**Kick-off: camera quadcopter for search teams**

An integrator that equips mountain and fire-service search groups wants an electric camera quadcopter to tie into each group's own ground station. The crews look for missing people at dusk and at night. They need a thermal and a visible camera that look the same way and stay steady in flight. We plan on 40 aircraft a year.

The customer has chosen the cameras:
- thermal core, 44 mm wide, two M2.5 threads 22 mm apart in its back
- visible board camera, M3 holes on 32 x 19.5 mm
- video board, 60 mm square, M4 holes on a 52 mm square

The stabilised cameras and everything that moves with them may weigh 260 g. They must see from 15° above the horizon to straight down, stay level in banks of 25°, and follow at 100°/s.

Flight targets:
- 0.6 h of hover on one 14.4 V lithium-ion pack, which suits the groups' chargers
- 11 N of thrust from each rotor at full throttle, for gusts
- take-off mass up to 2 kg
- inside a 950 mm circle with the propellers turning, and 320 mm tall, for the shelf in the crew's van
- position hold by satellite

It flies in dry weather and lands on short grass and gravel. Each landing leg must take 30 N sideways at the ground. Crews have hand tools and no soldering iron, and must be able to change a motor or a propeller on site.

Without cameras, parts and labour should stay below €2,500 per aircraft. We are a small drone workshop with two assemblers, and moulds and fixtures together may cost €1,000, so nothing may depend on expensive tooling.

The designer's answer:

**What the numbers ask for**

Four rotors at 11 N give 44 N. I expect about 1.6 kg in the air, or 15.7 N, so full throttle loads everything on board with about 3 g. I size the mounts for that. The second case is a skidding landing, with 30 N sideways at one foot. The third is endurance, which sets the propellers and the pack.

**Propellers as large as the circle allows**

I choose 312 mm propellers on a 550 mm motor diagonal. The swept circle is 550 + 312 = 862 mm, and neighbouring discs clear each other by 389 - 312 = 77 mm. Ideal hover power rises as the diameter falls. Nine-inch propellers would need 1.37 times the power and cut 0.6 h to about 0.44 h. Fifteen-inch ones with the same gap would need a circle of about 1,030 mm.

The bought outrunners are wound for 470 rpm per volt, or 0.0203 N m per ampere. Full thrust takes 0.175 N m, so 8.6 A. Each 20 A speed controller is set to limit at 10 A.

**Cameras under the nose, battery on top**

The belly carries the modem and three whip aerials, one of them 86 mm long, so the cameras go ahead of them. The camera unit weighs about 350 g, with its centre some 84 mm ahead of the frame's centre. The 520 g pack sits 31 mm behind it. That leaves (350 x 84 - 520 x 31) / 1,600 = 8 mm forward, and the computer, modem and mast in the tail reduce it further. A pack under the belly would take the aerials' room.

The satellite receiver can't sit between the conductive plates, which would screen it. It stands in a dome on a 9 mm mast, 69 mm above the top of the pack.

**Two flat plates and four round arms**

The body is two routed carbon-epoxy plates, 1.5 mm thick and 156 mm across, on sixteen 22 mm aluminium posts. A moulded shell would shed rain, which the brief doesn't ask for, and its tool would use up the tooling money.

Each arm is a carbon tube, 16 mm outside with a 1 mm wall. At the outer clamp, thrust bends it with 11 N x 187 mm = 2.1 N m, or 12 MPa. The landing load matters more, because it twists the arm with 30 N x 157 mm = 4.7 N m. A flat 16 x 4 mm arm would have at most 341 mm⁴ against twist, where the tube has 2,660. The tube also shelters the motor leads.

Two split nylon clamps, 36 mm apart, hold each tube. They stand 0.3 mm taller than the posts, so the screws spring the plates on to them with an estimated 300 N. Nylon creeps, so how much of that lasts is to be measured before release. Thrust adds 11 x 227.5 / 36 = 70 N at the outer clamp. Printing scatters by more than 0.3 mm, so the halves are gauged and paired. A 3 mm pin through the inner clamp fixes the arm's length and twist.

**Legs that bend before they break**

A printed fitting in each tube's end carries the motor above and the leg below. The upper leg is a 4.5 mm pultruded carbon rod, and 30 N at the ground bends it with 30 x 142 / 8.95 = 476 MPa against about 1,400 MPa. A 6 mm tube and a rubber foot continue it to the ground.

**Steadying the cameras with two axes**

The aircraft turns itself in heading, so the cameras need only roll and pitch. A third motor like the roll motor would add 51 g and a bracket.

Both axes are direct drives, and the moving masses are centred on them within about 0.5 mm. Gravity then asks 0.255 x 9.81 x 0.0005 = 0.001 N m in roll. With the pitching mass 30 mm off its axis, gravity would ask 0.05 N m, more than the pitch motor's 0.033 N m peak. The cameras therefore slide along a slotted beam for balance, and the thermal one also slides up and down.

| Axis | Needed to reach 100°/s in 0.1 s | Rated torque |
|---|---|---|
| Roll | 0.255 kg x (0.06 m)² x 17.5 rad/s² = 0.016 N m | 0.05 N m |
| Pitch | 0.175 kg x (0.04 m)² x 17.5 rad/s² = 0.005 N m | 0.02 N m |

At 3 g the front roll bearing carries at most about 77 N of its 440 N static rating. Seen from the front, the pitching mass has its centre some 15 mm to the right of the roll axis, to balance the motor and arm at the left, so the front pitch bearing carries about 5.2 x 77 / 8 = 50 N of 225 N.

The cradle is carried at one end only. A second bearing would need an arm round the other side as well. The price is flexibility: for hanger, arm and cradle together I estimate 0.45 mm of sag and a natural frequency near 21 Hz. The curved arm is a closed box for stiffness in twist, with the pitch leads inside.

The unit hangs on four silicone balls of 2 N/mm. Its centre lies ahead of all four and sinks by about 2 mm under its own weight, so it nods at no more than √(9.81 / 0.002) / 2π = 11 Hz, well below the rotors' 68 Hz in hover. A loose catch screw holds it if a ball tears. From about 2 g on, the nose also rests on that screw, so at full throttle the cameras lose part of their isolation. That stays open: the screw needs more free travel than its present 2 mm.

**Processes for forty a year**

The clamps, fittings, dome, battery seat and camera structure are PA12, printed from powder. That needs no tools, and it allows closed cells if each has a hole for the powder. Thin walls and blind seats cost nothing extra. Plates are routed, and tubes are sawn. The only mould is a small two-part one for the feet. Motors, cameras, propellers and most electronics are bought. Only the power board and the gimbal's driver board are our own.

**Leads, and changing a motor**

The pack feeds a power board through a 60 A plug pair, against 42 A at most. With that plug as the only isolator, a short in the main line could start a fire if the pack's protection board failed. The pack therefore comes with a 50 A fuse on its end, where the positive lead leaves. It carries the 42 A and is rated below the plug pair. Each motor's three leads have plugs inside the tube and spare length coiled there. The crew undoes four screws from below and draws the 3.2 mm plugs out through a sloping 6.5 x 5 mm passage. The camera and sensor wires hang in two loops, tied at both ends.

**Building it**

Posts and boards go on the bottom plate first. Then come the lower clamp halves, the finished arms, the pins and the upper halves. The top plate closes the frame with the battery tray already on it. The camera unit is balanced on the bench and buttoned on from below. Propellers go on last.

**Check against the brief**

The catch screw's longer travel, and the larger pack and wider pitch range named below, aren't in the model that follows yet, and all three hold up its release.

- Camera mounting patterns: met, with holes 22, 32 x 19.5 and 52 x 52 mm apart. Both cameras facing the same way: met, square to one beam. 14.4 V supply: met, with four cells of 3.6 V.
- Moving camera mass, 260 g: about 255 g estimated, to be weighed.
- View: met in level hover, with 20° up, 90° down and 30° of roll each way for the 15°, 90° and 25° asked. Missed when the aircraft tilts: with the nose up, straight down is out of reach, and with the nose more than 5° down, so is 15° above the horizon. The pitch stops and the controller's range must open to cover the steepest nose-up and nose-down angles flown, still to be worked out, with longer wire loops to suit and more room at the bottom plate, which the cameras' beam would otherwise strike at full roll. Whether the propellers enter the picture's upper corners at 15° up is to be tested.
- Following at 100°/s: the drives are set for 120°/s. The drag of the wire loops is to be tested.
- Hover, 0.6 h: missed with any reserve, and the 165 W is to be tested. 14.4 x 7 / 165 W = 0.61 h uses the whole pack and leaves no reserve. It needs a larger pack, sized from the measured power with its own added weight counted. Whether the 0.4 kg still free for pack and wires is enough is to be checked.
- Thrust, 11 N per rotor: to be tested.
- Mass, 2 kg: to be weighed. The budget was 1.45 kg, and the pieces add up to about 1.6 kg without wires.
- Circle, 950 mm: met, 862 mm. Height, 320 mm: met, 285 mm.
- Leg, 30 N: the rod holds. The fitting's neck, which the pockets for the motor screws narrow to 7.3 mm, has still to be worked out in twist. The printed socket, the glue and the pin that stops the arm's twist are to be tested.
- Satellite position hold, the radio and modem links to a group's ground station, and motor change on site: to be tested. A propeller needs only two screws: met.
- Dry weather: met, with an open frame that rain would ground.
- Grass and gravel: to be tested. The cameras clear the ground by 46 mm when level, but by only about 11 mm against the roll stop. Legs 20 mm longer would still fit the height, at the price of more bending. I keep the short ones until landing trials.
- Cost, €2,500 per aircraft and €1,000 for moulds and fixtures: not costed. Parts, labour, the foot mould and any fixtures must be priced before release. Printed nylon, flat plates, sawn tubes and a single mould serve both limits.

Two more weak spots are mine. Whether the battery fuse opens before the main leads overheat is to be tested, on a dead short and on a small overload. The camera structure's 21 Hz also limits how quickly the motors can correct. Whether the picture stays steady is to be tried in flight; if it doesn't, the arm and cradle must be made stiffer.

design.py (build123d, millimetres) builds the pieces and their assembly, and ends with product, the parts list, where each made piece names the folder of its shop programs. Its other words: bodies: what moves as one, the first standing still; joins: how the copies of a body hold; joints: a tree, each at 0 in the pose drawn; stops: copies that meet at the end of a range; cables: drawn only; order: each copy with the way it comes from, and how far; show: about six seconds of the product at work; yearly: how many are made in a year; spec: the ratings, loads, sizes and flows of such a product; drives: what moves each axis; tools: tool points with their payload; balances: it walks, flies, swims or balances. Part 1 of 3:

FILE: design.py
"""Carbon camera quadcopter with a two-axis gimbal. The nose points to -y."""

import math

from build123d import *


# ---------------------------------------------------------------- sizes
HOLE = {2: 2.4, 2.5: 2.9, 3: 3.4, 4: 4.5}  # clearance holes by thread
PITCH = {2: 0.4, 2.5: 0.45, 3: 0.5, 4: 0.7}
NUTS = {2.5: (5, 2), 3: (5.5, 2.4), 4: (7, 3.2)}  # across flats, height
PLAY = 0.3  # on a diameter, in printed seats and glue gaps
LEAD_IN = 0.4
BOARD_T = 1.6
UP = (Align.CENTER, Align.CENTER, Align.MIN)
NOSE, TAIL, LEFT, RIGHT, ABOVE, BELOW = (0, -1, 0), (0, 1, 0), (-1, 0, 0), (1, 0, 0), (0, 0, 1), (0, 0, -1)

# Frame
CORNERS = (45, 135, 225, 315)  # rear right, rear left, front left, front right
SIDES = (0, 90, 180, 270)
MOTOR_R, ARM_Z = 275, 157
PLATE_W, PLATE_CUT, PLATE_T, PLATE_EDGE_R = 156, 28, 1.5, 6
POST_Y, POST_AF, POST_L, POST_THREAD = 14, 5.5, 22, 8
TAKE_UP = 0.3  # the clamps stand this much taller than the posts: the screws spring the plates down to the posts, which puts about 300 N on each clamp
PLATE_GAP = POST_L + TAKE_UP
FLOOR_Z = ARM_Z - PLATE_GAP / 2
BELLY_Z = FLOOR_Z - PLATE_T
ROOF_Z = ARM_Z + PLATE_GAP / 2
DECK_Z = ROOF_Z + PLATE_T
CLAMP_RS = (47.5, 83.5)
CLAMP_T, CLAMP_W, CLAMP_SLIT = 8, 24.6, 0.7
CLAMP_CROWN, CLAMP_RELIEF = 8, 0.3  # the plate bears on the middle of a clamp's back
PIN_D, PIN_L, KEY_PLAY = 3, 20, 0.1  # a pin through the inner clamp sets the arm's length and twist, and stays short of both plates
KEY_W, KEY_L = 3, 4  # the fitting's key lies in a notch of the tube, in line with that pin
TUBE_D, TUBE_WALL, TUBE_FROM, TUBE_L = 16, 1, 42, 212

# Windows of the plates; each outline is mirrored into all four quadrants
WINDOW_R = 2
ARM_SLOT_R, ARM_SLOT_Y, ARM_SLOT_L, ARM_SLOT_W = 66, 6.5, 21, 8
SIDE_WINDOWS = ([(56, 4), (70, 4), (70, 22), (49, 22)], [(52, 26), (70, 26), (70, 40), (60, 40), (52, 32)])
NOSE_WINDOWS = ([(13, 45), (34, 66), (13, 66)], [(3, 23), (19, 23), (19, 36), (13, 36)])
NOSE_SLOT_Y, NOSE_SLOT_W, NOSE_SLOT_L = 59, 16, 13
NOSE_HOLE_Y, NOSE_HOLE_D = 41, 11
CENTRE_HOLE_D = 22
GROMMET_WALL, GROMMET_LIP = 2, 2
LEAD_HOLE_R, LEAD_HOLE_D = 35, 12  # the way to the gimbal, wide enough for its plug
NOTCH_AT, NOTCH_D, NOTCH_MOUTH = (70, 35), 14, 9  # the battery's leads drop into it from the side
TAIL_WINDOW = (42, 17)  # air to the computer

# Arm end and leg
MOUNT_Z = 163
FITTING_REACH = MOTOR_R - TUBE_FROM - TUBE_L
PLUG_L, PLUG_BORE = 20, 8
FLANGE_T, NECK_D, NECK_END, NECK_Z = 1.5, 15.5, (10, 13), -7
LEAD_WAY_W, LEAD_WAY_H, LEAD_WAY_SLOPE = 6.5, 5, 35  # passes one motor plug beside the two other leads
LOBE_D, LOBE_T, LOBE_SINK = 8.4, 5, 1.8
PRONG_D, PRONG_L, PRONG_Z = 5.5, 24, -3.5
SOCKET_D, SOCKET_L = 8.4, 21
SOCKET_DEPTH = 18.5
ROD_D, SHIN_D, SHIN_WALL, KNEE_Z = 4.5, 6, 0.6, 90
LEG_LAP, SOLE_T = 20, 5
SOLE_WASHER = (6, 2.7, 0.5)  # ISO 7089 M2.5 keeps the tube from cutting into the sole
SHIN_Z = SOLE_T + SOLE_WASHER[2]
ROD_L = MOUNT_Z - SOCKET_L + SOCKET_DEPTH - KNEE_Z + LEG_LAP
SHIN_L = KNEE_Z - SHIN_Z
FOOT_D, FOOT_H, FOOT_R, FOOT_DISH = 13, 14, 1.5, 1.5
FOOT_BORE = 5.4  # stretched over the leg
BULLET_D, BULLET_L, BULLET_R = 3.2, 16, 212  # the motor's plugs lie in the tube, and are drawn out through the fitting
SLACK_R, SLACK_TURNS, SLACK_FROM, SLACK_TO = 5.5, 4, 94, 182  # the leads' spare length for that lies coiled in the tube

# Rotor motor 3006, heights from its mounting face
MOTOR_BOLT_R, MOTOR_BOSS_D, MOTOR_BOSS_H = 9.5, 6, 5
BELL_D, BELL_WALL, BELL_FROM, BELL_TO = 35, 0.6, 6.5, 19.5
SPOKES, SPOKE_W, BELL_HUB_D, SEAT_H = 3, 5, 13, 22
STATOR_D, STATOR_H, STATOR_Z, TEETH, MAGNETS = 30, 6, 9.5, 12, 14
BEARING_684, BEARING_ZS, BEARING_TUBE_D = (4, 9, 4), (2, 13.5), 12  # bore, outside, width
CLIP_Z, CLIP_T, CLIP_GROOVE = 1.3, 0.6, 3.2  # DIN 6799
PILOT_D, PROP_BOLT_R = 3, 4

# Propeller 12.3 x 4.2 inch. Rows: radius, leading edge ahead, chord, angle, leading edge above the seat, thickness
BLADE = [(7, 5.5, 11, 0, 2, 3.4), (12, 6.2, 11.5, 4, 2.2, 3.4), (17, 7.2, 13.5, 13, 2.9, 3.3), (25, 8.5, 23, 21, 4.2, 3.1), (36, 10.3, 30.5, 21, 5, 2.8),
         (50, 11, 33.5, 17, 5, 2.4), (73, 11, 32.5, 13, 4.2, 2), (99, 10.5, 29, 10, 3.7, 1.7), (125, 9.5, 24, 8, 3.5, 1.4), (142, 7.8, 19.5, 7, 3.9, 1.2),
         (151, 6.3, 16.5, 6, 4.7, 1), (156, 3.8, 12, 6, 5.3, 0.8)]
BLADE_STATIONS = 38
BLADE_CAMBER = 0.05
HUB_L, HUB_W, HUB_T = 27, 14, 4
ROTORS = {"rear right": (1, -49), "rear left": (-1, 41), "front left": (1, -44), "front right": (-1, 49)}  # hand (1: anticlockwise), blade angle

# Mast and dome
MAST_CORNER, MAST_R, MAST_D, MAST_WALL = CORNERS[1], 86.5, 9, 1
MAST_FOOT_H, MAST_FOOT_T, MAST_LOBE_D, MAST_SOCKET_D, MAST_CONE_W = 15.5, 3.5, 14, 12.5, 21
MAST_SEAT, MAST_L, MAST_FLAT = 6, 90, 5.9
MAST_WAY_W = 6.5  # passes the receiver's JST SH plug, 5 x 2.8
DOME_Z, DOME_D, DOME_RISE, DOME_NECK = 276, 69, 9, 23
DOME_WALL, DOME_LIP, DOME_BOLT_R, DOME_BOSS_D, DOME_SCREW_Z = 1.6, 1.2, 21, 6.4, -4.6
DOME_BOLTS = (90, 210, 330)
LAMP_D = 1.5
GNSS_D, GNSS_Z, PATCH_W, PATCH_T = 50, -2.4, 25, 4

# Battery and its seat
TRAY_W, TRAY_L, TRAY_T, TRAY_Y = 78, 76, 4, 17
TRAY_BOLTS = [(x, y) for x in (-30, 30) for y in (-9, 17)]
TRAY_WINDOW, TRAY_WINDOW_X = (18, 44), 12
TAPE_W, TAPE_L, TAPE_T, TAPE_R = 76, 74, 1.5, 1
DRIVER_WAY_D = 8  # through tray and tape to each screw
SADDLE_W, SADDLE_X, SADDLE_H, SADDLE_NOTCH_X, SADDLE_NOTCH = 90, -8, 4.5, -4.5, (9, 14)
SADDLE_FLOOR = 1.2
PACK_L, PACK_W, PACK_H, PACK_Y = 110, 98, 28, 31
SADDLE_Z = DECK_Z + TRAY_T + TAPE_T
PACK_Z = SADDLE_Z + SADDLE_FLOOR
CARD_T = 1.5
FUSE, FUSE_AT = (8, 40, 12), (PACK_L / 2 + CARD_T, 18, 193.5)  # on the pack's end, clear of the balance leads and of the finger's way to the plug
BALANCE_AT = (67, 14, DECK_Z + 6)
XT60_W, XT60_H, XT60_L = 8, 15.6, 20  # each half of an XT60 pair with its sheath
XT60_PINS, XT60_CHAMFER = 7.2, 2
XT60_AT = Vector((PLATE_W - XT60_H) / 2, 0, 161)  # it lies flat, flush with the plates' edge
JAW_W, JAW_T, JAW_BARB, SPINE_T, CLIP_BASE_H, CLIP_BOLTS = 10, 1.5, 0.7, 3, 6.5, (-7, 2)  # its clip, open to the side
HORN_L, HORN_T, HORN_Z = 8, 2, -7.5  # the aircraft's leads are tied to the clip
PACK_LEAD_D, SLEEVE_D, SLEEVE_FROM, SLEEVE_L = 2.6, 4.6, 11, 12
PACK_DROPS = {"+": (Vector(75, 38, 197), Vector(67, 35, XT60_AT.Z)), "-": (Vector(77, 44, 194), Vector(70.5, 33.5, XT60_AT.Z))}  # the leads' straight runs down through the notch
CHARGE_AT, CHARGE_PLUG = (27, 86, 191.5), (5.2, 10.2, 12.4)  # XT30 socket
GAUGE_AT, GAUGE_L = (-21, 88, 186), 12

# Electronics between the plates
STACK = 30.5  # M3 square of flight controller stacks
POWER_W, POWER_CORNER_R, SPACER_H, SOFT_MOUNT_H, SOFT_MOUNT_THREAD = 46, 3, 3, 10, 4.5
POWER_Z = FLOOR_Z + SPACER_H
PILOT_W, PILOT_Z = 38, POWER_Z + BOARD_T + SOFT_MOUNT_H
PLUG_H = 4.2  # JST GH socket
ESC_PADS = {"+": (20.7, -9), "-": (20.7, -5.2)}  # on each side of the power board
BATTERY_PADS = {"+": (19.6, 0.6), "-": (19.6, 7.2)}
BATTERY_PAD_HOLE, ESC_PAD_HOLE = 2.5, 1.6  # for 14 and 18 AWG
POWER_SOCKET = (19.6, 4)  # on its three other sides
POWER_SIDES = {"autopilot": 90, "payload": 180, "gimbal": 270}
PINS = {"autopilot": ["+5V", "+5V", "CURRENT", "VOLTAGE", "GND", "GND"],  # the nets of the boards' sockets, from pin 1
        "payload": ["+5V_COMPUTER", "+5V_COMPUTER", "GND", "GND", "+5V_CAMERA", "+5V_CAMERA", "GND", "GND"],
        "gimbal": ["GIMBAL", "GND"], "supply": ["GND", "VCC", "RX", "TX"], "sensor": ["+3V3", "GND", "SDA", "SCL", None]}
ESC_AT, ESC_W, ESC_L, ESC_H = (32, -2), 12, 26, 4.5
COMPUTER_Y, COMPUTER_W, COMPUTER_L, COMPUTER_BOLTS = 62.5, 65, 30, (58, 23)  # Raspberry Pi Zero pattern
MODEM_H = 9
RADIO_AT, RADIO_L, RADIO_W, RADIO_H = (-4, -56.2), 70, 12, 14
PAD_L, PAD_W, PAD_T, PAD_X, PAD_Y = 12, 8, 2, 27, -54.2  # two pads lift the radio over the dampers' lips
RADIO_Z, RADIO_COAX_X = FLOOR_Z + PAD_T, 19.5
SMA_D, SMA_PITCH, SMA_HOLE, SMA_AF, SMA_STUD, SMA_NUT_T, SMA_GRIP = 6.35, 0.7, 6.5, 8, 8, 1.7, 4  # SMA, 1/4-36 UNS
SMA_HEAD_H, COAX_Z = 6, 4
AERIAL_PLACES = {"Control aerial": (0, 42.7), "Link aerial": (-40, 70)}  # they hang under the bottom plate, which is their ground plane
AERIAL_LS = {"Control aerial": 86, "Link aerial": 31, "Modem aerial": 48}  # a quarter wave at 868 MHz and at 2.4 GHz, and a helix
MODEM_AERIAL_X = 18
STRAP_T, STRAP_H = 1.5, 18
SWITCH_AT, CAMERA_PLUG_AT = (77.5, -15, FLOOR_Z), (-78, -30, ROOF_Z)

# Gimbal, measured from the point where its two axes cross
GIMBAL = Vector(0, -112, 90)
ROLL_RANGE, PITCH_RANGE, OVERRUN = (-30, 30), (-20, 90), 2  # the stops stand 2 degrees beyond the controller's ranges
ROLL_LUG, PITCH_LUG = (-90, 10, 3.5), (-45, 12, 2.5)  # direction, half angle, depth in the cup's rim
DAMPERS = [(side * x, y) for x, y in ((8.5, 55), (44, 112)) for side in (-1, 1)]
DAMPER_D, DAMPER_H, DAMPER_NECK, DAMPER_LIP_D, DAMPER_LIP, DAMPER_WALL = 12, 8, 6.5, 9.5, 1.5, 1.2  # as bought
DAMPER_STRETCH = (1.2, -0.4)  # the gimbal's weight stretches the front pair and squeezes the rear pair; their seats allow for it, so that it hangs level and clear of its catch
EAR_D, EAR_T, SPAR_W, SPAR_H, SPAR_ROOT = 15, 3, 7, 7, (10, 84)  # the dampers' seats on the hanger
CATCH_Y, CATCH_HOLE, CATCH_SLEEVE_D, CATCH_SINK, FLOAT = 40, 8, 5, 2, (2, 2.5)  # the catch screw leaves the hanger this much travel, down and up
CATCH_WASHER = (12, 4.3, 1)  # ISO 7093 M4
HANGER_W, HANGER_T, HANGER_FRONT = 30, 10, 34
CATCH_SLEEVE_L = HANGER_T - CATCH_SINK + PLATE_T + sum(FLOAT)  # the sleeve passes through the hanger to the screw's head, so the nut tightens on metal
HANGER_TOP = BELLY_Z - FLOAT[1] - GIMBAL.Z
BAY_FLOOR, EAR_TOP = [BELLY_Z - DAMPER_H - stretch - GIMBAL.Z for stretch in DAMPER_STRETCH]  # the front and the rear seats
CHEEK_T, HANGER_TIE_Y, HANGER_TIE_X = 3, 67, -12
ROLL_Y, LEG_T, ROLL_CUP_D, ROLL_CUP_L = 84, 6, 41, 10
ROLL_MOTOR = dict(d=35, length=17, screw=2.5, base_r=12.5, bell_r=11, bearing=(6, 13, 5))  # bearings 686, 440 N static
PITCH_MOTOR = dict(d=24, length=16, screw=2, base_r=7, bell_r=9, bearing=BEARING_684)  # 225 N static
MOTOR_FOOT = 4  # height of a gimbal motor's base
BEARING_RELIEF = (0.6, 0.8)  # on the diameter, and deep: a motor's seat stands clear of its rear bearing and shaft
ENCODER_W, ENCODER_T, ENCODER_WINDOW, MAGNET = 13, 1, 8, (6, 2.5)
ROLL_POCKET, PITCH_POCKET = 1.2, 4
DRIVER_W, DRIVER_H, DRIVER_Z, DRIVER_CUT, DRIVER_BOSS = 62, 34, 27.5, 6, 16  # gimbal board
DRIVER_BOLTS = [(-10, 13), (10, 13), (0, -12.5)]
DRIVER_SOCKETS = {"supply": (-27.6, 10), "roll motor": (-27.6, -2.5), "sensor": (27.6, 10.6), "pitch motor": (18.5, -13.6), "roll encoder": (-9, -13.2), "pitch encoder": (9, -13.2)}  # seen from behind
GH_PITCH, GH_WIRE_D, ENCODER_WIRE_D = 1.25, 1, 0.8  # a JST GH contact takes one 26 AWG wire and 1 A; the encoders' Pico-Clasp contacts take 28 AWG wire of this diameter
ARM_X, ARM_Y, ARM_BEND, ARM_T, ARM_H, ARM_HUB_D = -74, 68, 56, 6, 26, 41
BEND_Z, BEND_T, BEND_WALL, BEND_HOLLOW, HUB_RECESS_D = 2, 13, 2.2, (10, 84), 29  # the bend is a closed box, with the leads inside
LEAD_IN_ANGLE, LEAD_OUT_ANGLE, ARM_WAY_D = 24, 72, 7
HOOD_W, HOOD_TOP, HOOD_T, HOOD_R = 46, 27, 5.5, 11
CUP_D, CUP_L, CUP_FLOOR, CUP_PILOT = 31, 11, 4, (8, 1.2)
CUP_X = ARM_X + ARM_T
PITCH_X = CUP_X + CUP_FLOOR
EYE_X, EYE_T, CRADLE_W, BOSS_D, BOSS_L = -53, 9.5, 28, 12.5, 8
BEAM_TOP, BEAM_T, BEAM_END, KNEE_R, EDGE_R = -33, 11, 76, (11, 20), 1.2
SLOT_Y, SLOT_FROM, SLOT_TO = -8, -11, 72
CRADLE_WALL, SLOT_SKIN, CELL_TOP, CELL_VENT_D = 1.3, 2.5, -16, 4
CELLS = [(-12.3, -3.7), (-2.5, 4.5), (5.7, 12.7)]  # closed cells along knee and beam; the first is open under the slot, for the screws' heads

# Cameras, measured from the thermal camera's axis. Their place brings the moving masses on to both gimbal axes
CAMERAS = Vector(5, -2, 6.5)
SHOE_T, SHOE_LIP, RIB_T = 3, (2.5, 3), 2
SHOE_FLOOR, SHOE_BOSS_D, TONGUE_L = 2, 12, 20
PITCH_TRIM = 2  # the thermal camera slides this far up or down on its screws
THERMAL_Y, THERMAL_W, THERMAL_L, THERMAL_TOP, THERMAL_BOTTOM, THERMAL_SHOE = 2, 44, 13, 22, -29, 24
THERMAL_LENS_D, THERMAL_LENS_L, THERMAL_GLASS_D = 32, 32, 15
THERMAL_BOLTS = [(-11, 0), (11, 0)]
BACK_T, BOX_W, BOX_L, BOX_BOTTOM, LUG_W, LUG_D, LUG_Y, LUG_Z, LUG_HOLE = 2.5, 34, 19, -12, 8, 12, 26, 26.5, 7
IMU_Z, LUG_SLIT = 12, 1.6
LEAD_TIE_W, LEAD_TIE_T, LEAD_TIE_HEAD = 2.5, 1, (3.6, 4.7, 4.7)
TIE_Z, TIE_W, TIE_T, TIE_HEAD = -18.6, 3.6, 1.1, (6, 7.5, 8)
CARRIER_X, CARRIER_Y, CARRIER_T, CARRIER_BOLTS, CARRIER_BOSS_D, CARRIER_SHOE = 50, 7, 3, 52, 9, 28
LENS_X, CAMERA_W, CAMERA_TOP, CAMERA_BOTTOM, CAMERA_POST = 53, 38, 24, -12.5, 3
CAMERA_BOLTS = [(x, z) for x in (-16, 16) for z in (-9, 10.5)]
CAMERA_Y = CARRIER_Y - CAMERA_POST - BOARD_T
HOLDER_W, HOLDER_L, HOLDER_EAR_X, LENS_D, LENS_L = 20.5, 15, 13.7, 21.5, 43
VIDEO_W, VIDEO_Y = 60, 18
RIBBON_W, RIBBON_T, RIBBON_TOP, RIBBON_X = 17, 0.3, 41, 54  # 15 ways at 1 mm
RIBBON_FRONT, RIBBON_BACK, RIBBON_END = CAMERA_Y + BOARD_T + 1.2, VIDEO_Y - 1.2, CAMERA_TOP - 4
RIBBON_GRIP = 3.5


# ---------------------------------------------------------------- helpers
def turned(point, angle):
    """A point turned about the z axis."""
    return Vector(*point).rotate(Axis.Z, angle)


def quadrants(outline):
    """An outline and its three mirror images, all anticlockwise."""
    return [[(sx * x, sy * y) for x, y in outline][::sx * sy] for sx in (1, -1) for sy in (1, -1)]


def across_x(x):
    """Sketch plane at x: y to the right, z up; it faces +x."""
    return Plane.YZ.offset(x)


def across_y(y):
    """Sketch plane at y: x to the right, z up; it faces the nose."""
    return Plane.XZ.offset(-y)


def turned_profile(points, mode=Mode.ADD):
    """Revolves (radius, z) points about z in the open part."""
    with BuildSketch(Plane.XZ) as profile:
        Polygon(*points, align=None)
    revolve(profile.sketch, Axis.Z, mode=mode)


def seat(plane, d, depth):
    """Sinks a round seat with a lead-in into the face whose outward normal the plane has."""
    with Locations(plane):
        Cylinder(d / 2, depth, align=(Align.CENTER, Align.CENTER, Align.MAX), mode=Mode.SUBTRACT)
        Cone(d / 2, d / 2 + LEAD_IN, LEAD_IN, align=(Align.CENTER, Align.CENTER, Align.MAX), mode=Mode.SUBTRACT)


def sector(inner_d, outer_d, start, end):
    """Part of a ring, anticlockwise between two angles."""
    with BuildSketch() as part:
        Circle(outer_d / 2)
        Circle(inner_d / 2, mode=Mode.SUBTRACT)
        Polygon((0, 0), *[tuple(turned((outer_d, 0), angle))[:2] for angle in (start, (start + end) / 2, end)], align=None, mode=Mode.INTERSECT)
    return part.sketch


def lug_sweep(lug, travel=None):
    """The angles that a stop lug takes up, or that it sweeps in a joint's travel."""
    middle, half, _ = lug
    return (middle - half + travel[0] - OVERRUN, middle + half + travel[1] + OVERRUN) if travel else (middle - half, middle + half)


def tube(d, wall, length):
    with BuildPart() as part:
        with BuildSketch():
            Circle(d / 2)
            Circle(d / 2 - wall, mode=Mode.SUBTRACT)
        extrude(amount=length)
    return part.part


POSTS = [(corner, r, side * POST_Y) for corner in CORNERS for r in CLAMP_RS for side in (-1, 1)]
POST_PLACES = [tuple(turned((r, y), corner))[:2] for corner, r, y in POSTS]
STACK_BOLTS = [(x * STACK / 2, y * STACK / 2) for x in (-1, 1) for y in (-1, 1)]
COMPUTER_PLACES = [(x * COMPUTER_BOLTS[0] / 2, COMPUTER_Y + y * COMPUTER_BOLTS[1] / 2) for x in (-1, 1) for y in (-1, 1)]
DAMPER_PLACES = [(x, GIMBAL.Y + y) for x, y in DAMPERS]
CATCH_PLACE = (0, GIMBAL.Y + CATCH_Y)
CLIP_PLACES = [(XT60_AT.X + x, XT60_AT.Y) for x in CLIP_BOLTS]
LEAD_HOLE_AT = tuple(turned((LEAD_HOLE_R, 0), CORNERS[3]))[:2]
TRAY_POSTS = [(x, y - TRAY_Y) for x, y in POST_PLACES if abs(x) < TRAY_W / 2 and y > 0]
TAPE_HOLES = TRAY_POSTS + [(x, y - TRAY_Y) for x, y in TRAY_BOLTS]
DECK_WINDOWS = quadrants(SIDE_WINDOWS[1])[1:]  # the battery's notch takes the place of the fourth
CARRIER_PLACES = [(CARRIER_X + x * CARRIER_BOLTS / 2, z * CARRIER_BOLTS / 2) for x in (-1, 1) for z in (-1, 1)]


# ---------------------------------------------------------------- frame
def plate_sketch(windows):
    """What both plates share: the outline, the slots over the tubes and the windows."""
    with BuildSketch() as plate:
        Rectangle(PLATE_W, PLATE_W)
        chamfer(plate.vertices(), PLATE_CUT)
        fillet(plate.vertices(), PLATE_EDGE_R)
        with BuildSketch(mode=Mode.SUBTRACT) as cut_outs:
            for window in windows:
                for outline in quadrants(window):
                    Polygon(*outline, align=None)
            fillet(cut_outs.vertices(), WINDOW_R)
        with PolarLocations(ARM_SLOT_R, len(CORNERS), CORNERS[0]), Locations((0, ARM_SLOT_Y), (0, -ARM_SLOT_Y)):
            SlotOverall(ARM_SLOT_L, ARM_SLOT_W, mode=Mode.SUBTRACT)
        Circle(CENTRE_HOLE_D / 2, mode=Mode.SUBTRACT)
    return plate.sketch


def make_top_plate():
    with BuildPart() as plate:
        extrude(plate_sketch(SIDE_WINDOWS[:1] + NOSE_WINDOWS), PLATE_T)
        with BuildSketch() as cut_outs:
            for outline in DECK_WINDOWS:
                Polygon(*outline, align=None)
            fillet(cut_outs.vertices(), WINDOW_R)
            with Locations(NOTCH_AT):
                Circle(NOTCH_D / 2)
                Rectangle(NOTCH_D, NOTCH_MOUTH, align=(Align.MIN, Align.CENTER))
            with GridLocations(0, 2 * NOSE_SLOT_Y, 1, 2):
                RectangleRounded(NOSE_SLOT_W, NOSE_SLOT_L, WINDOW_R)
            with GridLocations(0, 2 * NOSE_HOLE_Y, 1, 2):
                Circle(NOSE_HOLE_D / 2)
        extrude(amount=PLATE_T, mode=Mode.SUBTRACT)
        with Locations(*POST_PLACES, *TRAY_BOLTS, CATCH_PLACE):
            Hole(HOLE[3] / 2)
    return plate.part


def make_bottom_plate():
    with BuildPart() as plate:
        extrude(plate_sketch(SIDE_WINDOWS), PLATE_T)
        with BuildSketch(), Locations((0, COMPUTER_Y)):
            RectangleRounded(*TAIL_WINDOW, WINDOW_R)
        extrude(amount=PLATE_T, mode=Mode.SUBTRACT)
        for d, places in ((HOLE[3], POST_PLACES + STACK_BOLTS), (HOLE[2.5], COMPUTER_PLACES), (HOLE[2], CLIP_PLACES), (DAMPER_NECK, DAMPER_PLACES),
                          (SMA_HOLE, AERIAL_PLACES.values()), (CATCH_HOLE, [CATCH_PLACE]), (LEAD_HOLE_D, [LEAD_HOLE_AT])):
            with Locations(*places):
                Hole(d / 2)
    return plate.part


def make_arm_clamp():
    """One half of a tube clamp, under the tube, which runs along x. It slides down between two hexagon posts, and keeps them from turning."""
    back, side = -PLATE_GAP / 2, CLAMP_W / 2
    with BuildPart() as clamp:
        with BuildSketch(Plane.YZ):
            half = [(CLAMP_CROWN / 2, back), (side, back + CLAMP_RELIEF), (side, -CLAMP_SLIT / 2)]
            Polygon(*half, *[(-y, z) for y, z in half[::-1]], align=None)
            Circle(TUBE_D / 2, mode=Mode.SUBTRACT)
        extrude(amount=CLAMP_T / 2, both=True)
        chamfer(clamp.edges().filter_by(GeomType.CIRCLE), LEAD_IN)
        with BuildSketch(), Locations((0, POST_Y), (0, -POST_Y)):
            RegularPolygon((POST_AF + KEY_PLAY) / 2, 6, major_radius=False, rotation=30)
        extrude(amount=back, mode=Mode.SUBTRACT)
        Hole((PIN_D + KEY_PLAY) / 2)
    return clamp.part


def make_arm_tube():
    """The pin's hole and the notch for the fitting's key lie in one plane, so the motor's axis stands upright by itself."""
    with BuildPart() as arm:
        add(tube(TUBE_D, TUBE_WALL, TUBE_L))
        with Locations(across_x(0)), Locations((0, CLAMP_RS[0] - TUBE_FROM)):
            Hole(PIN_D / 2)
        with BuildSketch(across_x(0)), Locations((0, TUBE_L)):
            SlotOverall(2 * KEY_L + PLAY, KEY_W + KEY_PLAY, rotation=90)
        extrude(amount=TUBE_D, mode=Mode.SUBTRACT)
    return arm.part


def make_arm_fitting():
    """Origin on the motor's mounting face; the tube lies toward -x."""
    axis_z, neck_x = ARM_Z - MOUNT_Z, FLANGE_T - FITTING_REACH
    with BuildPart() as fitting:
        with BuildSketch(across_x(-FITTING_REACH)), Locations((0, axis_z)):
            Circle((TUBE_D - 2 * TUBE_WALL - PLAY) / 2)
        extrude(amount=-PLUG_L)
        chamfer(fitting.edges().sort_by(Axis.X)[0], 2 * LEAD_IN)
        with BuildSketch(across_x(-FITTING_REACH)), Locations((0, axis_z)):
            Circle(TUBE_D / 2)
        extrude(amount=FLANGE_T)
        with BuildPart():  # the key
            with BuildSketch(Plane.XY.offset(axis_z)), Locations((-FITTING_REACH, 0)):
                SlotOverall(2 * KEY_L, KEY_W)
                Rectangle(KEY_L, KEY_W, align=(Align.MIN, Align.CENTER), mode=Mode.SUBTRACT)
            extrude(amount=PLAY - TUBE_D / 2)
        with BuildSketch(across_x(neck_x)), Locations((0, axis_z)):
            Circle(NECK_D / 2)
        with BuildSketch(across_x(0)), Locations((0, NECK_Z)):
            Ellipse(NECK_END[0] / 2, NECK_END[1] / 2)
        loft()
        with BuildSketch():  # a cross of four lobes under the motor's bosses
            for angle in CORNERS[:2]:
                SlotCenterToCenter(2 * MOTOR_BOLT_R, LOBE_D, rotation=angle)
        cross = extrude(amount=-LOBE_T, mode=Mode.PRIVATE)
        add(cross.fillet(0.8, cross.edges().group_by(Axis.Z)[0]))
        with BuildSketch(Plane.XY.offset(-1)):
            Circle(SOCKET_D / 2)
        extrude(amount=1 - SOCKET_L)
        fillet(fitting.edges().sort_by(Axis.Z)[0], 0.6)
        with BuildSketch(Plane.YZ), Locations((0, PRONG_Z)):  # the prong takes a knock before the bell does
            Circle(PRONG_D / 2)
        extrude(amount=PRONG_L)
        fillet(fitting.edges().sort_by(Axis.X)[-1], 1.5)
        with BuildSketch(across_x(-FITTING_REACH - PLUG_BORE / 4)), Locations((0, axis_z)):
            Circle(PLUG_BORE / 2)
        extrude(amount=-PLUG_L, mode=Mode.SUBTRACT)
        knee = Plane(Location((-FITTING_REACH - PLUG_BORE / 4, 0, axis_z), (0, 90 - LEAD_WAY_SLOPE, 0)))
        with BuildSketch(knee.offset(-LEAD_WAY_H / 2)):  # the leads' way starts inside the bore, and rises where the neck is thickest
            SlotOverall(LEAD_WAY_W, LEAD_WAY_H, rotation=90)
        extrude(amount=FITTING_REACH, mode=Mode.SUBTRACT)
        seat(Plane((0, 0, -SOCKET_L), z_dir=(0, 0, -1)), ROD_D + PLAY, SOCKET_DEPTH)
        with Locations(Plane((0, 0, -SOCKET_L), z_dir=(0, 0, -1))), PolarLocations(MOTOR_BOLT_R, 4, CORNERS[0]):
            CounterBoreHole(HOLE[3] / 2, 3.05, SOCKET_L - LOBE_T + LOBE_SINK)
    return fitting.part


def make_upper_leg():
    with BuildPart() as rod:
        Cylinder(ROD_D / 2, ROD_L, align=UP)
    return rod.part


def make_lower_leg():
    return tube(SHIN_D, SHIN_WALL, SHIN_L)


def make_foot():
    """A closed rubber cap."""
    with BuildPart() as foot:
        turned_profile([(0, 0), (FOOT_D / 2, 0), (FOOT_D / 2, FOOT_H), (FOOT_D / 2 - FOOT_DISH, FOOT_H), (FOOT_BORE / 2, FOOT_H - FOOT_DISH), (FOOT_BORE / 2, SOLE_T), (0, SOLE_T)])
        fillet(foot.edges().sort_by(Axis.Z)[0], FOOT_R)
    return foot.part


# ---------------------------------------------------------------- mast, dome, battery seat
def make_mast():
    return tube(MAST_D, MAST_WALL, MAST_L)


def make_mast_foot():
    """Origin under the mast; it shares the two screws of the outer clamp, and -x points to the centre."""
    bolt_x = CLAMP_RS[1] - MAST_R
    with BuildPart() as foot:
        with BuildSketch():
            with Locations((bolt_x, 0)):
                SlotCenterToCenter(2 * POST_Y, MAST_LOBE_D, rotation=90)
            Ellipse(MAST_SOCKET_D / 2 + 0.6, MAST_CONE_W / 2 + 0.6)
        extrude(amount=MAST_FOOT_T)
        with BuildSketch(Plane.XY.offset(MAST_FOOT_T)):
            Ellipse(MAST_SOCKET_D / 2 + 0.2, MAST_CONE_W / 2)
        with BuildSketch(Plane.XY.offset(MAST_FOOT_H)):
            Circle(MAST_SOCKET_D / 2)
        loft()
        with Locations(Rot(0, 0, -MAST_CORNER)), Locations((MAST_FLAT, 0, MAST_FOOT_T + 3)):  # a flat beside the battery
            Box(MAST_CONE_W, 2 * MAST_CONE_W, MAST_FOOT_H, align=(Align.MIN, Align.CENTER, Align.MIN), mode=Mode.SUBTRACT)
        seat(Plane.XY.offset(MAST_FOOT_H), MAST_D + PLAY, MAST_FOOT_H - MAST_SEAT)
        with BuildSketch(), Locations((-MAST_LOBE_D / 2, 0)):  # the lead's way out
            SlotCenterToCenter(MAST_LOBE_D, MAST_WAY_W)
        extrude(amount=MAST_SEAT, mode=Mode.SUBTRACT)
        with Locations((bolt_x, POST_Y)):
            Hole(HOLE[3] / 2)
        with Locations((bolt_x, -POST_Y, MAST_FOOT_T)):  # this screw lies flush, under the battery
            CounterSinkHole(HOLE[3] / 2, 1.12 * 3, counter_sink_angle=90)
    return foot.part


def lens_body(inset, side):
    """The upper (1) or lower (-1) half of the dome's lens shape, inset by a wall."""
    with BuildPart() as lens:
        with BuildSketch(Plane.XZ):
            Ellipse(DOME_D / 2 - inset, DOME_RISE - inset)
            Rectangle(DOME_D, DOME_D, align=(Align.MIN, Align.MIN if side > 0 else Align.MAX), mode=Mode.INTERSECT)
        revolve(axis=Axis.Z)
    return lens.part


DOME_LIP_R = DOME_D / 2 - 2 * DOME_WALL
DOME_PLACES = [tuple(turned((DOME_BOLT_R, 0), a))[:2] for a in DOME_BOLTS]
MAST_TOP = DECK_Z + MAST_SEAT + MAST_L


def make_dome_cap():
    with BuildPart() as cap:
        add(lens_body(0, 1))
        with BuildPart(mode=Mode.SUBTRACT):
            add(lens_body(DOME_WALL, 1))
            Cylinder(DOME_LIP_R, DOME_D, mode=Mode.INTERSECT)
        with Locations(*[(x, y, GNSS_Z + BOARD_T) for x, y in DOME_PLACES]):
            Cylinder(DOME_BOSS_D / 2 - 0.4, DOME_RISE - DOME_WALL - 0.2, align=UP)
            Cylinder(0.9, DOME_RISE - DOME_WALL - 1.1, align=UP, mode=Mode.SUBTRACT)  # pilot for a 2.2 tapping screw
    return cap.part


def make_dome_base():
    with BuildPart() as base:
        add(lens_body(0, -1))
        with BuildPart(mode=Mode.SUBTRACT):
            add(lens_body(DOME_WALL, -1))
            Cylinder(DOME_LIP_R - DOME_LIP - PLAY / 2, DOME_D, mode=Mode.INTERSECT)
        with BuildSketch():  # the lip that centres the cap
            Circle(DOME_LIP_R - PLAY / 2)
            Circle(DOME_LIP_R - DOME_LIP - PLAY / 2, mode=Mode.SUBTRACT)
        extrude(amount=DOME_LIP)
        with Locations((0, 0, -DOME_NECK)):
            Cylinder(MAST_SOCKET_D / 2, DOME_NECK - DOME_RISE + DOME_WALL / 2, align=UP)
        with Locations(*[(x, y, GNSS_Z) for x, y in DOME_PLACES]):
            Cylinder(DOME_BOSS_D / 2 + 0.2, 3.8, align=(Align.CENTER, Align.CENTER, Align.MAX))
        with Locations(*[(x, y, DOME_SCREW_Z) for x, y in DOME_PLACES]):
            Cylinder(2.25, DOME_RISE, align=(Align.CENTER, Align.CENTER, Align.MAX), mode=Mode.SUBTRACT)
            Hole(1.25)
        seat(Plane((0, 0, -DOME_NECK), z_dir=(0, 0, -1)), MAST_D + PLAY, MAST_TOP - DOME_Z + DOME_NECK)
        Hole(MAST_D / 2 - MAST_WALL)
        with BuildSketch(across_y(4 - DOME_LIP_R)), Locations((0, -LAMP_D - 0.2)):  # window of the fix lamp
            Circle(LAMP_D / 2)
        extrude(amount=DOME_D, mode=Mode.SUBTRACT)
    return base.part


def make_battery_tray():
    """Lifts the battery over the clamps' screw heads."""
    with BuildPart() as tray:
        with BuildSketch():
            RectangleRounded(TRAY_W, TRAY_L, 1.5)
            with Locations((TRAY_WINDOW_X, -6), (-TRAY_WINDOW_X, -6)):
                RectangleRounded(*TRAY_WINDOW, 4, mode=Mode.SUBTRACT)
            with Locations(*TRAY_POSTS):
                Circle(DRIVER_WAY_D / 2, mode=Mode.SUBTRACT)
        extrude(amount=TRAY_T)
        with Locations(*[(x, y - TRAY_Y, TRAY_T) for x, y in TRAY_BOLTS]):
            CounterSinkHole(HOLE[3] / 2, 1.12 * 3, counter_sink_angle=90)
    return tray.part


def make_tape():
    """Both halves of the hook-and-loop tape, cut as one, with a hole over each screw."""
    with BuildPart() as tape:
        with BuildSketch():
            RectangleRounded(TAPE_W, TAPE_L, TAPE_R)
            with Locations(*TAPE_HOLES):
                Circle(DRIVER_WAY_D / 2, mode=Mode.SUBTRACT)
        extrude(amount=TAPE_T)
    return tape.part


def make_plug_clip():
    """Origin in the middle of the XT60 pair. A finger through the top plate's window pushes the pair out at the side with about 10 N"""
    floor, back, jaw = FLOOR_Z - XT60_AT.Z, -XT60_H / 2, XT60_W / 2
    barb = XT60_H / 2 - XT60_CHAMFER
    with BuildPart() as clip:
        with BuildSketch(Plane.XZ):
            for side in (1, -1):
                outline = [(back, jaw), (barb, jaw), (barb + JAW_BARB, jaw - JAW_BARB), (-back, jaw + PLAY), (-back, jaw + JAW_T), (back, jaw + JAW_T)]
                Polygon(*[(x, side * z) for x, z in outline][::side], align=None)
            with Locations((back - SPINE_T, floor)):
                Rectangle(SPINE_T, jaw + JAW_T - floor, align=Align.MIN)
                Rectangle(CLIP_BOLTS[1] + 2 * SPINE_T - back, CLIP_BASE_H, align=Align.MIN)
        extrude(amount=JAW_W / 2, both=True)
        with BuildSketch(across_x(back - SPINE_T)):
            with Locations((-JAW_W / 2, HORN_Z)):
                Rectangle(HORN_L, 2 * PACK_LEAD_D, align=(Align.MAX, Align.CENTER))
            with Locations((-JAW_W / 2 - HORN_L, HORN_Z)):
                Rectangle(HORN_T, 2 * PACK_LEAD_D + 2 * LEAD_TIE_T)
        extrude(amount=HORN_T)
        with Locations(*[(x, 0, floor) for x in CLIP_BOLTS]):
            Cylinder(0.9, CLIP_BASE_H - 0.8, align=UP, mode=Mode.SUBTRACT)  # pilots for 2.2 tapping screws
    return clip.part


def make_battery_saddle():
    """Bonded under the pack, with a chock round its front edge; hook-and-loop tape holds it on the tray."""
    with BuildPart() as saddle:
        with BuildSketch(Plane.YZ):
            Rectangle(TRAY_L, SADDLE_H, align=(Align.CENTER, Align.MIN))
            with Locations((PACK_Y - TRAY_Y, SADDLE_FLOOR + PACK_H / 2)):
                SlotOverall(PACK_W, PACK_H, mode=Mode.SUBTRACT)
        extrude(amount=SADDLE_W / 2, both=True)
        with BuildSketch(), Locations((SADDLE_NOTCH_X, -TRAY_L / 2)):  # for the thermistor's leads
            Rectangle(*SADDLE_NOTCH, align=(Align.CENTER, Align.MIN))
        extrude(amount=SADDLE_H, mode=Mode.SUBTRACT)
    return saddle.part


# ---------------------------------------------------------------- gimbal
DRIVER_Y = ROLL_Y + LEG_T + DRIVER_BOSS
HOOD_X = ARM_X + HOOD_W
ROLL_BELL_Y = ROLL_Y - ROLL_MOTOR["length"]
PITCH_BELL_X = PITCH_X + PITCH_MOTOR["length"]
BOSS_END = EYE_X + EYE_T + BOSS_L
BACK_Y = THERMAL_Y + THERMAL_L
SHOE_Y, SHOE_Z = -CAMERAS.Y, BEAM_TOP - CAMERAS.Z  # the middle of the beam's top, from the cameras
SHOE_TOP = SHOE_Z + SHOE_T
ROLL_BORE, PITCH_BORE = ROLL_MOTOR["d"] + 1.2, PITCH_MOTOR["d"] + 1.2  # in which the bells run free
ROLL_BASE_GRIP, ROLL_BELL_GRIP, PITCH_BASE_GRIP, PITCH_BELL_GRIP = 3, 3, 7, 3.3  # plastic under the screws' heads


def make_hanger():
    """Hangs on four rubber balls and carries the roll motor in its cup. A notch in the cup's rim ends the roll."""
    back, underside, cup_front = ROLL_Y + LEG_T, HANGER_TOP - HANGER_T, ROLL_Y - ROLL_CUP_L
    with BuildPart() as hanger:
        with BuildSketch(Plane.XY.offset(underside)):
            with Locations((0, HANGER_FRONT + HANGER_W / 2)):
                Circle(HANGER_W / 2)
                Rectangle(HANGER_W, back - HANGER_FRONT - HANGER_W / 2, align=(Align.CENTER, Align.MIN))
        extrude(amount=HANGER_T)
        with BuildSketch(across_y(back)):
            Rectangle(HANGER_W, underside, align=(Align.CENTER, Align.MIN))
        extrude(amount=back - cup_front)
        fillet(hanger.edges().filter_by(Axis.X).filter_by_position(Axis.Y, cup_front - 1, cup_front + 1).sort_by(Axis.Z)[-1], 4)
        with BuildSketch(across_y(back)):
            Circle(ROLL_CUP_D / 2)
        extrude(amount=back - cup_front)
        with BuildSketch(across_y(back)), Locations((0, ROLL_CUP_D / 2 + 1)):  # the leg is hollow from behind
            RectangleRounded(HANGER_W - 2 * CHEEK_T, underside - ROLL_CUP_D / 2 - 6, 3, align=(Align.CENTER, Align.MIN))
        extrude(amount=back - cup_front - CHEEK_T, mode=Mode.SUBTRACT)
        with BuildSketch(Plane.XY.offset(EAR_TOP - EAR_T)):  # two spars reach back to the rear dampers
            for x, y in DAMPERS[2:]:
                root, tip = Vector(math.copysign(SPAR_ROOT[0], x), SPAR_ROOT[1]), Vector(x, y)
                SlotCenterPoint((root + tip) / 2, tip, SPAR_W)
        extrude(amount=SPAR_H)
        with BuildSketch(Plane.XY.offset(EAR_TOP)), Locations(*DAMPERS[2:]):
            Circle(EAR_D / 2)
        extrude(amount=-EAR_T)
        for level, pair in ((BAY_FLOOR, DAMPERS[:2]), (EAR_TOP, DAMPERS[2:])):
            with BuildSketch(Plane.XY.offset(level)):  # each ball stands in a bay that is open to the side
                for x, y in pair:
                    SlotCenterPoint((x + math.copysign(EAR_D / 2, x), y), (x, y), EAR_D)
            extrude(amount=HANGER_T, mode=Mode.SUBTRACT)
            with Locations(*[Plane((x, y, underside), z_dir=(0, 0, -1)) for x, y in pair]):
                CounterBoreHole(DAMPER_NECK / 2, DAMPER_LIP_D / 2 + 0.5, level - PLATE_T - underside, HANGER_T)
        with Locations(Plane((0, CATCH_Y, underside), z_dir=(0, 0, -1))):
            CounterBoreHole((CATCH_SLEEVE_D + PLAY) / 2, 3.75, CATCH_SINK, HANGER_T)
        with Locations((HANGER_TIE_X, HANGER_TIE_Y, HANGER_TOP)):  # slot and groove for the tie of the sensor's leads
            Box(LEAD_TIE_T + 1, LEAD_TIE_W + 1, 2 * HANGER_T, align=(Align.MIN, Align.CENTER, Align.CENTER), mode=Mode.SUBTRACT)
            Box(LEG_T, LEAD_TIE_W + 1, 2 * LEAD_TIE_T, align=(Align.MAX, Align.CENTER, Align.CENTER), mode=Mode.SUBTRACT)
        seat(across_y(cup_front), ROLL_BORE, ROLL_CUP_L - MOTOR_FOOT + 1)
        seat(across_y(ROLL_Y - MOTOR_FOOT + 1), ROLL_MOTOR["d"] + PLAY, MOTOR_FOOT - 1)
        with Locations(across_y(ROLL_Y)):
            Hole((ROLL_MOTOR["bearing"][1] + BEARING_RELIEF[0]) / 2, BEARING_RELIEF[1])
        extrude(across_y(cup_front) * sector(ROLL_MOTOR["d"], ROLL_CUP_D + 1, *lug_sweep(ROLL_LUG, ROLL_RANGE)), ROLL_LUG[2] + 0.5, dir=TAIL, mode=Mode.SUBTRACT)
        with BuildSketch(across_y(ROLL_Y)), Locations((ROLL_CUP_D / 2, 0)):  # the motor's lead
            Rectangle(10, 5)
        extrude(amount=ROLL_CUP_L, mode=Mode.SUBTRACT)
        with Locations(Plane((0, back, 0), x_dir=(1, 0, 0), z_dir=(0, 1, 0))):
            with PolarLocations(ROLL_MOTOR["base_r"], 4, 45):
                CounterBoreHole(HOLE[2.5] / 2, 2.5, LEG_T - ROLL_BASE_GRIP, LEG_T + 1)
            Hole(ENCODER_WINDOW / 2, LEG_T + 1)
            Box(ENCODER_W + PLAY, ENCODER_W + PLAY, 2 * ROLL_POCKET, mode=Mode.SUBTRACT)
        with BuildSketch(across_y(back)), Locations(*[(x, DRIVER_Z + z) for x, z in DRIVER_BOLTS]):
            Circle(3.25)
        extrude(amount=-DRIVER_BOSS)
        with BuildSketch(across_y(DRIVER_Y)), Locations(*[(x, DRIVER_Z + z) for x, z in DRIVER_BOLTS]):
            Circle(1.5)  # for heat-set inserts M2
        extrude(amount=5.5, mode=Mode.SUBTRACT)
    return hanger.part


def in_bend(angle, depth, z=0):
    """A point of the arm's bend: so many degrees round from the hood, and so deep under its outer face."""
    return Vector(ARM_X + ARM_BEND, ARM_Y - ARM_BEND, BEND_Z + z) + turned((depth - ARM_BEND, 0), -angle)


def arm_band(wall, start, end):
    """Plan of the arm's bend, or of the room inside its walls, between two angles from the hood."""
    return Pos(in_bend(0, ARM_BEND)) * sector(2 * (ARM_BEND - BEND_T + wall), 2 * (ARM_BEND - wall), 180 - end, 180 - start)


def make_gimbal_arm():
    """Runs from the roll motor's bell round the cameras to the hood over the pitch motor."""
    hub_front = ARM_Y - BEND_T
    with BuildPart() as arm:
        with BuildSketch(Plane.XZ) as hood:
            with Locations((ARM_X, BEND_Z - ARM_H / 2)):
                Rectangle(HOOD_W, HOOD_TOP + ARM_H / 2 - BEND_Z, align=Align.MIN)
            fillet(hood.vertices().group_by(Axis.Y)[-1], HOOD_R)
            with BuildSketch(Plane.XY, mode=Mode.SUBTRACT) as room:
                with Locations((CUP_X, -ARM_H / 2)):
                    Rectangle(HOOD_W - ARM_T - HOOD_T, HOOD_TOP - HOOD_T + ARM_H / 2, align=Align.MIN)
                fillet(room.vertices().group_by(Axis.Y)[-1], HOOD_R - ARM_T - 1)
        extrude(amount=ARM_H / 2, both=True)
        fillet(arm.faces().sort_by(Axis.Y)[0].edges(), EDGE_R)
        with BuildPart():
            extrude(arm_band(0, 0, 90), ARM_H / 2, both=True)
            with BuildSketch(across_x(CUP_X)):  # clear of the motor's cup
                Circle(CUP_D / 2 + 0.8)
            extrude(amount=ARM_H, mode=Mode.SUBTRACT)
        with Locations((0, ARM_Y, BEND_Z)):
            Box(-ARM_X - ARM_BEND, BEND_T, ARM_H, align=(Align.MAX, Align.MAX, Align.CENTER))
        with BuildSketch(across_y(ARM_Y)):
            Circle(ARM_HUB_D / 2)
        extrude(amount=BEND_T)
        seat(Plane((0, ARM_Y, 0), z_dir=(0, 1, 0)), ROLL_MOTOR["d"] + PLAY, ARM_Y - ROLL_BELL_Y)
        extrude(across_y(ARM_Y) * sector(ROLL_BORE + 2 * LEAD_IN, ARM_HUB_D, *lug_sweep(ROLL_LUG)), ROLL_Y - ROLL_CUP_L + ROLL_LUG[2] - ARM_Y, dir=TAIL)  # the roll's stop lug
        seat(across_y(hub_front), HUB_RECESS_D, ROLL_BELL_Y - ROLL_BELL_GRIP - hub_front)
        with Locations(across_y(hub_front)):
            with PolarLocations(ROLL_MOTOR["bell_r"], 4, 45):
                Hole(HOLE[2.5] / 2, BEND_T)
            Hole(4, BEND_T)
        extrude(arm_band(BEND_WALL, *BEND_HOLLOW), ARM_H / 2 - BEND_WALL, both=True, mode=Mode.SUBTRACT)
        with BuildSketch(across_y(CUP_D / 2)), Locations((PITCH_X - 1, 0)):  # three ways for the plugs, which also let the powder out
            RectangleRounded(5, ARM_WAY_D, 1)
        extrude(amount=-ARM_WAY_D - 1, mode=Mode.SUBTRACT)
        with Locations(in_bend(LEAD_IN_ANGLE, BEND_T / 2)):
            Cylinder(ARM_WAY_D / 2, ARM_H, align=UP, mode=Mode.SUBTRACT)
        with Locations(Plane(in_bend(LEAD_OUT_ANGLE, BEND_T / 2), z_dir=turned(LEFT, -LEAD_OUT_ANGLE))):
            Cylinder(ARM_WAY_D / 2 + 1, BEND_T, align=UP, mode=Mode.SUBTRACT)
        with Locations(Plane((ARM_X, 0, 0), x_dir=(0, 1, 0), z_dir=(-1, 0, 0))), PolarLocations(PITCH_MOTOR["base_r"], 4, 45):
            CounterBoreHole(HOLE[2] / 2, 2.1, ARM_T + CUP_FLOOR - PITCH_BASE_GRIP, ARM_T)
        seat(across_x(CUP_X), CUP_PILOT[0] + PLAY, CUP_PILOT[1] + 0.3)
        with BuildSketch(across_x(HOOD_X)):  # the encoder's pocket, open to the rear for its lead
            Rectangle(ENCODER_W + PLAY, ENCODER_W + PLAY)
            Rectangle(ARM_H, 5, align=(Align.MIN, Align.CENTER))
        extrude(amount=-PITCH_POCKET, mode=Mode.SUBTRACT)
        with Locations(across_x(HOOD_X)):
            Hole(ENCODER_WINDOW / 2, HOOD_T + 1)
    return arm.part

def make_motor_cup():
    """Holds the pitch motor's base against the hood's outer wall; its axis is z. A notch in its rim ends the pitch."""
    with BuildPart() as cup:
        Cylinder(CUP_D / 2, CUP_L, align=UP)
        fillet(cup.edges().sort_by(Axis.Z)[0], 2)
        fillet(cup.edges().sort_by(Axis.Z)[-1], 0.8)
        with Locations((0, 0, -CUP_PILOT[1])):
            Cylinder(CUP_PILOT[0] / 2, CUP_PILOT[1], align=UP)
        chamfer(cup.edges().sort_by(Axis.Z)[0], LEAD_IN)
        seat(Plane.XY.offset(CUP_L), PITCH_BORE, CUP_L - CUP_FLOOR - MOTOR_FOOT + 1)
        extrude(Pos(0, 0, CUP_L) * sector(PITCH_MOTOR["d"], CUP_D + 1, *lug_sweep(PITCH_LUG, PITCH_RANGE)), PITCH_LUG[2] + 0.5, dir=BELOW, mode=Mode.SUBTRACT)
        seat(Plane.XY.offset(CUP_FLOOR + MOTOR_FOOT - 1), PITCH_MOTOR["d"] + PLAY, MOTOR_FOOT - 1)
        with Locations((0, 0, CUP_FLOOR)):
            Hole((PITCH_MOTOR["bearing"][1] + BEARING_RELIEF[0]) / 2, BEARING_RELIEF[1])
        with PolarLocations(PITCH_MOTOR["base_r"], 4, 45):
            Hole(HOLE[2] / 2)
        with Locations((CUP_D / 2, 0, CUP_FLOOR / 2)):  # the lead leaves to the rear
            Box(10, 5, CUP_L, align=UP, mode=Mode.SUBTRACT)
    return cup.part


def make_cradle():
    """An L on the pitch motor's bell. Its beam has a slot, along which the cameras are trimmed in roll."""
    bottom, slot_x, slot_l = BEAM_TOP - BEAM_T, (SLOT_FROM + SLOT_TO) / 2, SLOT_TO - SLOT_FROM
    with BuildPart() as cradle:
        with BuildSketch(Plane.XZ) as ell:
            Polygon((EYE_X, 0), (EYE_X, bottom), (BEAM_END, bottom), (BEAM_END, BEAM_TOP), (EYE_X + EYE_T, BEAM_TOP), (EYE_X + EYE_T, 0), align=None)
            fillet(ell.vertices().sort_by_distance((EYE_X + EYE_T, BEAM_TOP, 0))[0], KNEE_R[0])
            fillet(ell.vertices().sort_by_distance((EYE_X, bottom, 0))[0], KNEE_R[1])
        extrude(amount=CRADLE_W / 2, both=True)
        with BuildSketch(across_x(EYE_X)):
            Circle(CRADLE_W / 2)
        extrude(amount=EYE_T)
        fillet([edge for edge in cradle.edges().filter_by_position(Axis.X, EYE_X, BEAM_END - 1) if edge.geom_type != GeomType.LINE or edge.tangent_at().Y == 0 and abs(edge.center().Z) > 1], EDGE_R)
        with BuildSketch(across_x(EYE_X + EYE_T)):
            Circle(BOSS_D / 2)
        extrude(amount=BOSS_L)
        seat(across_x(BOSS_END), MAGNET[0] + PLAY, MAGNET[1])
        with BuildPart():  # the pitch's stop lug
            extrude(across_x(EYE_X) * sector(PITCH_BORE, CUP_D, *lug_sweep(PITCH_LUG)), EYE_X - CUP_X - CUP_L + PITCH_LUG[2], dir=LEFT)
        with Locations(Plane((EYE_X, 0, 0), z_dir=LEFT)):
            Hole((PITCH_MOTOR["d"] + PLAY) / 2, PITCH_BELL_X - EYE_X)
        with Locations(across_x(EYE_X + EYE_T)), PolarLocations(PITCH_MOTOR["bell_r"], 4, 45):
            CounterBoreHole(HOLE[2] / 2, 2.1, EYE_X + EYE_T - PITCH_BELL_X - PITCH_BELL_GRIP, EYE_T)
        for front, back in CELLS:
            with BuildSketch(across_y(back)):
                add(ell.sketch_local)
                offset(amount=-CRADLE_WALL)
                with Locations((BEAM_END, BEAM_TOP - BEAM_T / 2)):
                    Rectangle(BEAM_T, BEAM_T - 2 * CRADLE_WALL)
                with Locations((SLOT_FROM - HOLE[4] if back < SLOT_Y + HOLE[4] else BEAM_END, CELL_TOP)):
                    Rectangle(BEAM_END - EYE_X, -bottom, align=Align.MAX, mode=Mode.INTERSECT)
            extrude(amount=back - front, mode=Mode.SUBTRACT)
            with Locations(Plane((EYE_X, (front + back) / 2, CELL_TOP - CELL_VENT_D / 2 - 0.5), z_dir=LEFT)):  # lets the powder out
                Hole(CELL_VENT_D / 2, EYE_T / 2)
        with BuildSketch(Plane.XY.offset(bottom)), Locations((BEAM_END, SLOT_Y)):
            Rectangle(BEAM_END - SLOT_FROM + HOLE[4], CELLS[0][1] - CELLS[0][0], align=(Align.MAX, Align.CENTER))
        extrude(amount=BEAM_T - SLOT_SKIN, mode=Mode.SUBTRACT)
        with BuildSketch(Plane.XY.offset(BEAM_TOP)), Locations((slot_x, SLOT_Y)):
            SlotOverall(slot_l, HOLE[4])
        extrude(amount=-BEAM_T, mode=Mode.SUBTRACT)
    return cradle.part


def shoe(x, width, back, rib_top):
    """The foot that both camera brackets have: a lip round the beam, a tongue in its slot, two ribs and a sunk nut. The screw comes from under the beam."""
    front = SHOE_Y - CRADLE_W / 2 - PLAY
    nose, screw = front - SHOE_LIP[0], (x, SHOE_Y + SLOT_Y)
    with BuildPart() as part:
        with BuildSketch(across_x(x)) as section:
            Polygon((nose, SHOE_TOP), (nose, SHOE_Z - SHOE_LIP[1]), (front, SHOE_Z - SHOE_LIP[1]), (front, SHOE_Z), (back, SHOE_Z), (back, SHOE_TOP), align=None)
            fillet(section.vertices().sort_by_distance((nose, SHOE_TOP, 0))[0], SHOE_LIP[0])
        extrude(amount=width / 2, both=True)
        for side in (-1, 1):
            with BuildSketch(across_x(x + side * (width - RIB_T) / 2)):
                Polygon((front + 1, SHOE_TOP), (back, SHOE_TOP), (back, rib_top), (THERMAL_Y, rib_top), align=None)
            extrude(amount=RIB_T / 2, both=True)
        with BuildSketch(Plane.XY.offset(SHOE_Z)), Locations(screw):
            SlotOverall(TONGUE_L, HOLE[4] - 2 * KEY_PLAY)
            Rectangle(HOLE[4] + 1, HOLE[4], mode=Mode.SUBTRACT)
        extrude(amount=0.5 - SLOT_SKIN)
        with Locations((*screw, SHOE_Z)):
            Cylinder(SHOE_BOSS_D / 2, SHOE_FLOOR + NUTS[4][1], align=UP)
            Hole(HOLE[4] / 2)
        with BuildSketch(Plane.XY.offset(SHOE_Z + SHOE_FLOOR)), Locations(screw):
            RegularPolygon((NUTS[4][0] + KEY_PLAY) / 2, 6, major_radius=False)
        extrude(amount=NUTS[4][1], mode=Mode.SUBTRACT)
    return part.part


def make_thermal_bracket():
    """The camera is screwed to its back; the box behind shelters the plug and the inertial sensor, and its lug gathers the leads."""
    with BuildPart() as bracket:
        add(shoe(0, THERMAL_SHOE, BACK_Y + BACK_T, THERMAL_BOTTOM - PITCH_TRIM))
        with BuildSketch(across_y(BACK_Y)) as back:
            Polygon((THERMAL_SHOE / 2, SHOE_TOP), (BOX_W / 2, THERMAL_BOTTOM + 4), (BOX_W / 2, THERMAL_TOP), (-BOX_W / 2, THERMAL_TOP), (-BOX_W / 2, THERMAL_BOTTOM + 4), (-THERMAL_SHOE / 2, SHOE_TOP), align=None)
            fillet(back.vertices().group_by(Axis.Y)[-1], 4)
        extrude(amount=-BACK_T)
        with BuildSketch(across_y(BACK_Y)) as box:
            with Locations((0, BOX_BOTTOM)):
                Rectangle(BOX_W, THERMAL_TOP - BOX_BOTTOM, align=(Align.CENTER, Align.MIN))
                fillet(box.vertices().group_by(Axis.Y)[-1], 4)
                Rectangle(BOX_W - 2 * RIB_T, THERMAL_TOP - BOX_BOTTOM - RIB_T, align=(Align.CENTER, Align.MIN), mode=Mode.SUBTRACT)
        extrude(amount=-BOX_L)
        with BuildSketch(Plane.YZ):
            with Locations((LUG_Y, LUG_Z)):
                Circle(LUG_D / 2)
                Rectangle(LUG_D, LUG_Z - THERMAL_TOP + 1.5, align=(Align.CENTER, Align.MAX))
                Circle(LUG_HOLE / 2, mode=Mode.SUBTRACT)
                Rectangle(LUG_D, LUG_SLIT, align=(Align.MIN, Align.CENTER), mode=Mode.SUBTRACT)  # the leads are laid in from behind
        extrude(amount=LUG_W / 2, both=True)
        with Locations((0, LUG_Y - LUG_D / 2, THERMAL_TOP)):  # the lug's seam
            Box(0.8, 1.2, LUG_Z - THERMAL_TOP, align=UP, mode=Mode.SUBTRACT)
        with BuildSketch(across_y(BACK_Y)):
            RectangleRounded(13, 6.6 + 2 * PITCH_TRIM, 1)  # for the camera's socket
            with Locations(*THERMAL_BOLTS):
                SlotCenterToCenter(2 * PITCH_TRIM, HOLE[2.5], rotation=90)
        extrude(amount=-BACK_T, mode=Mode.SUBTRACT)
    return bracket.part
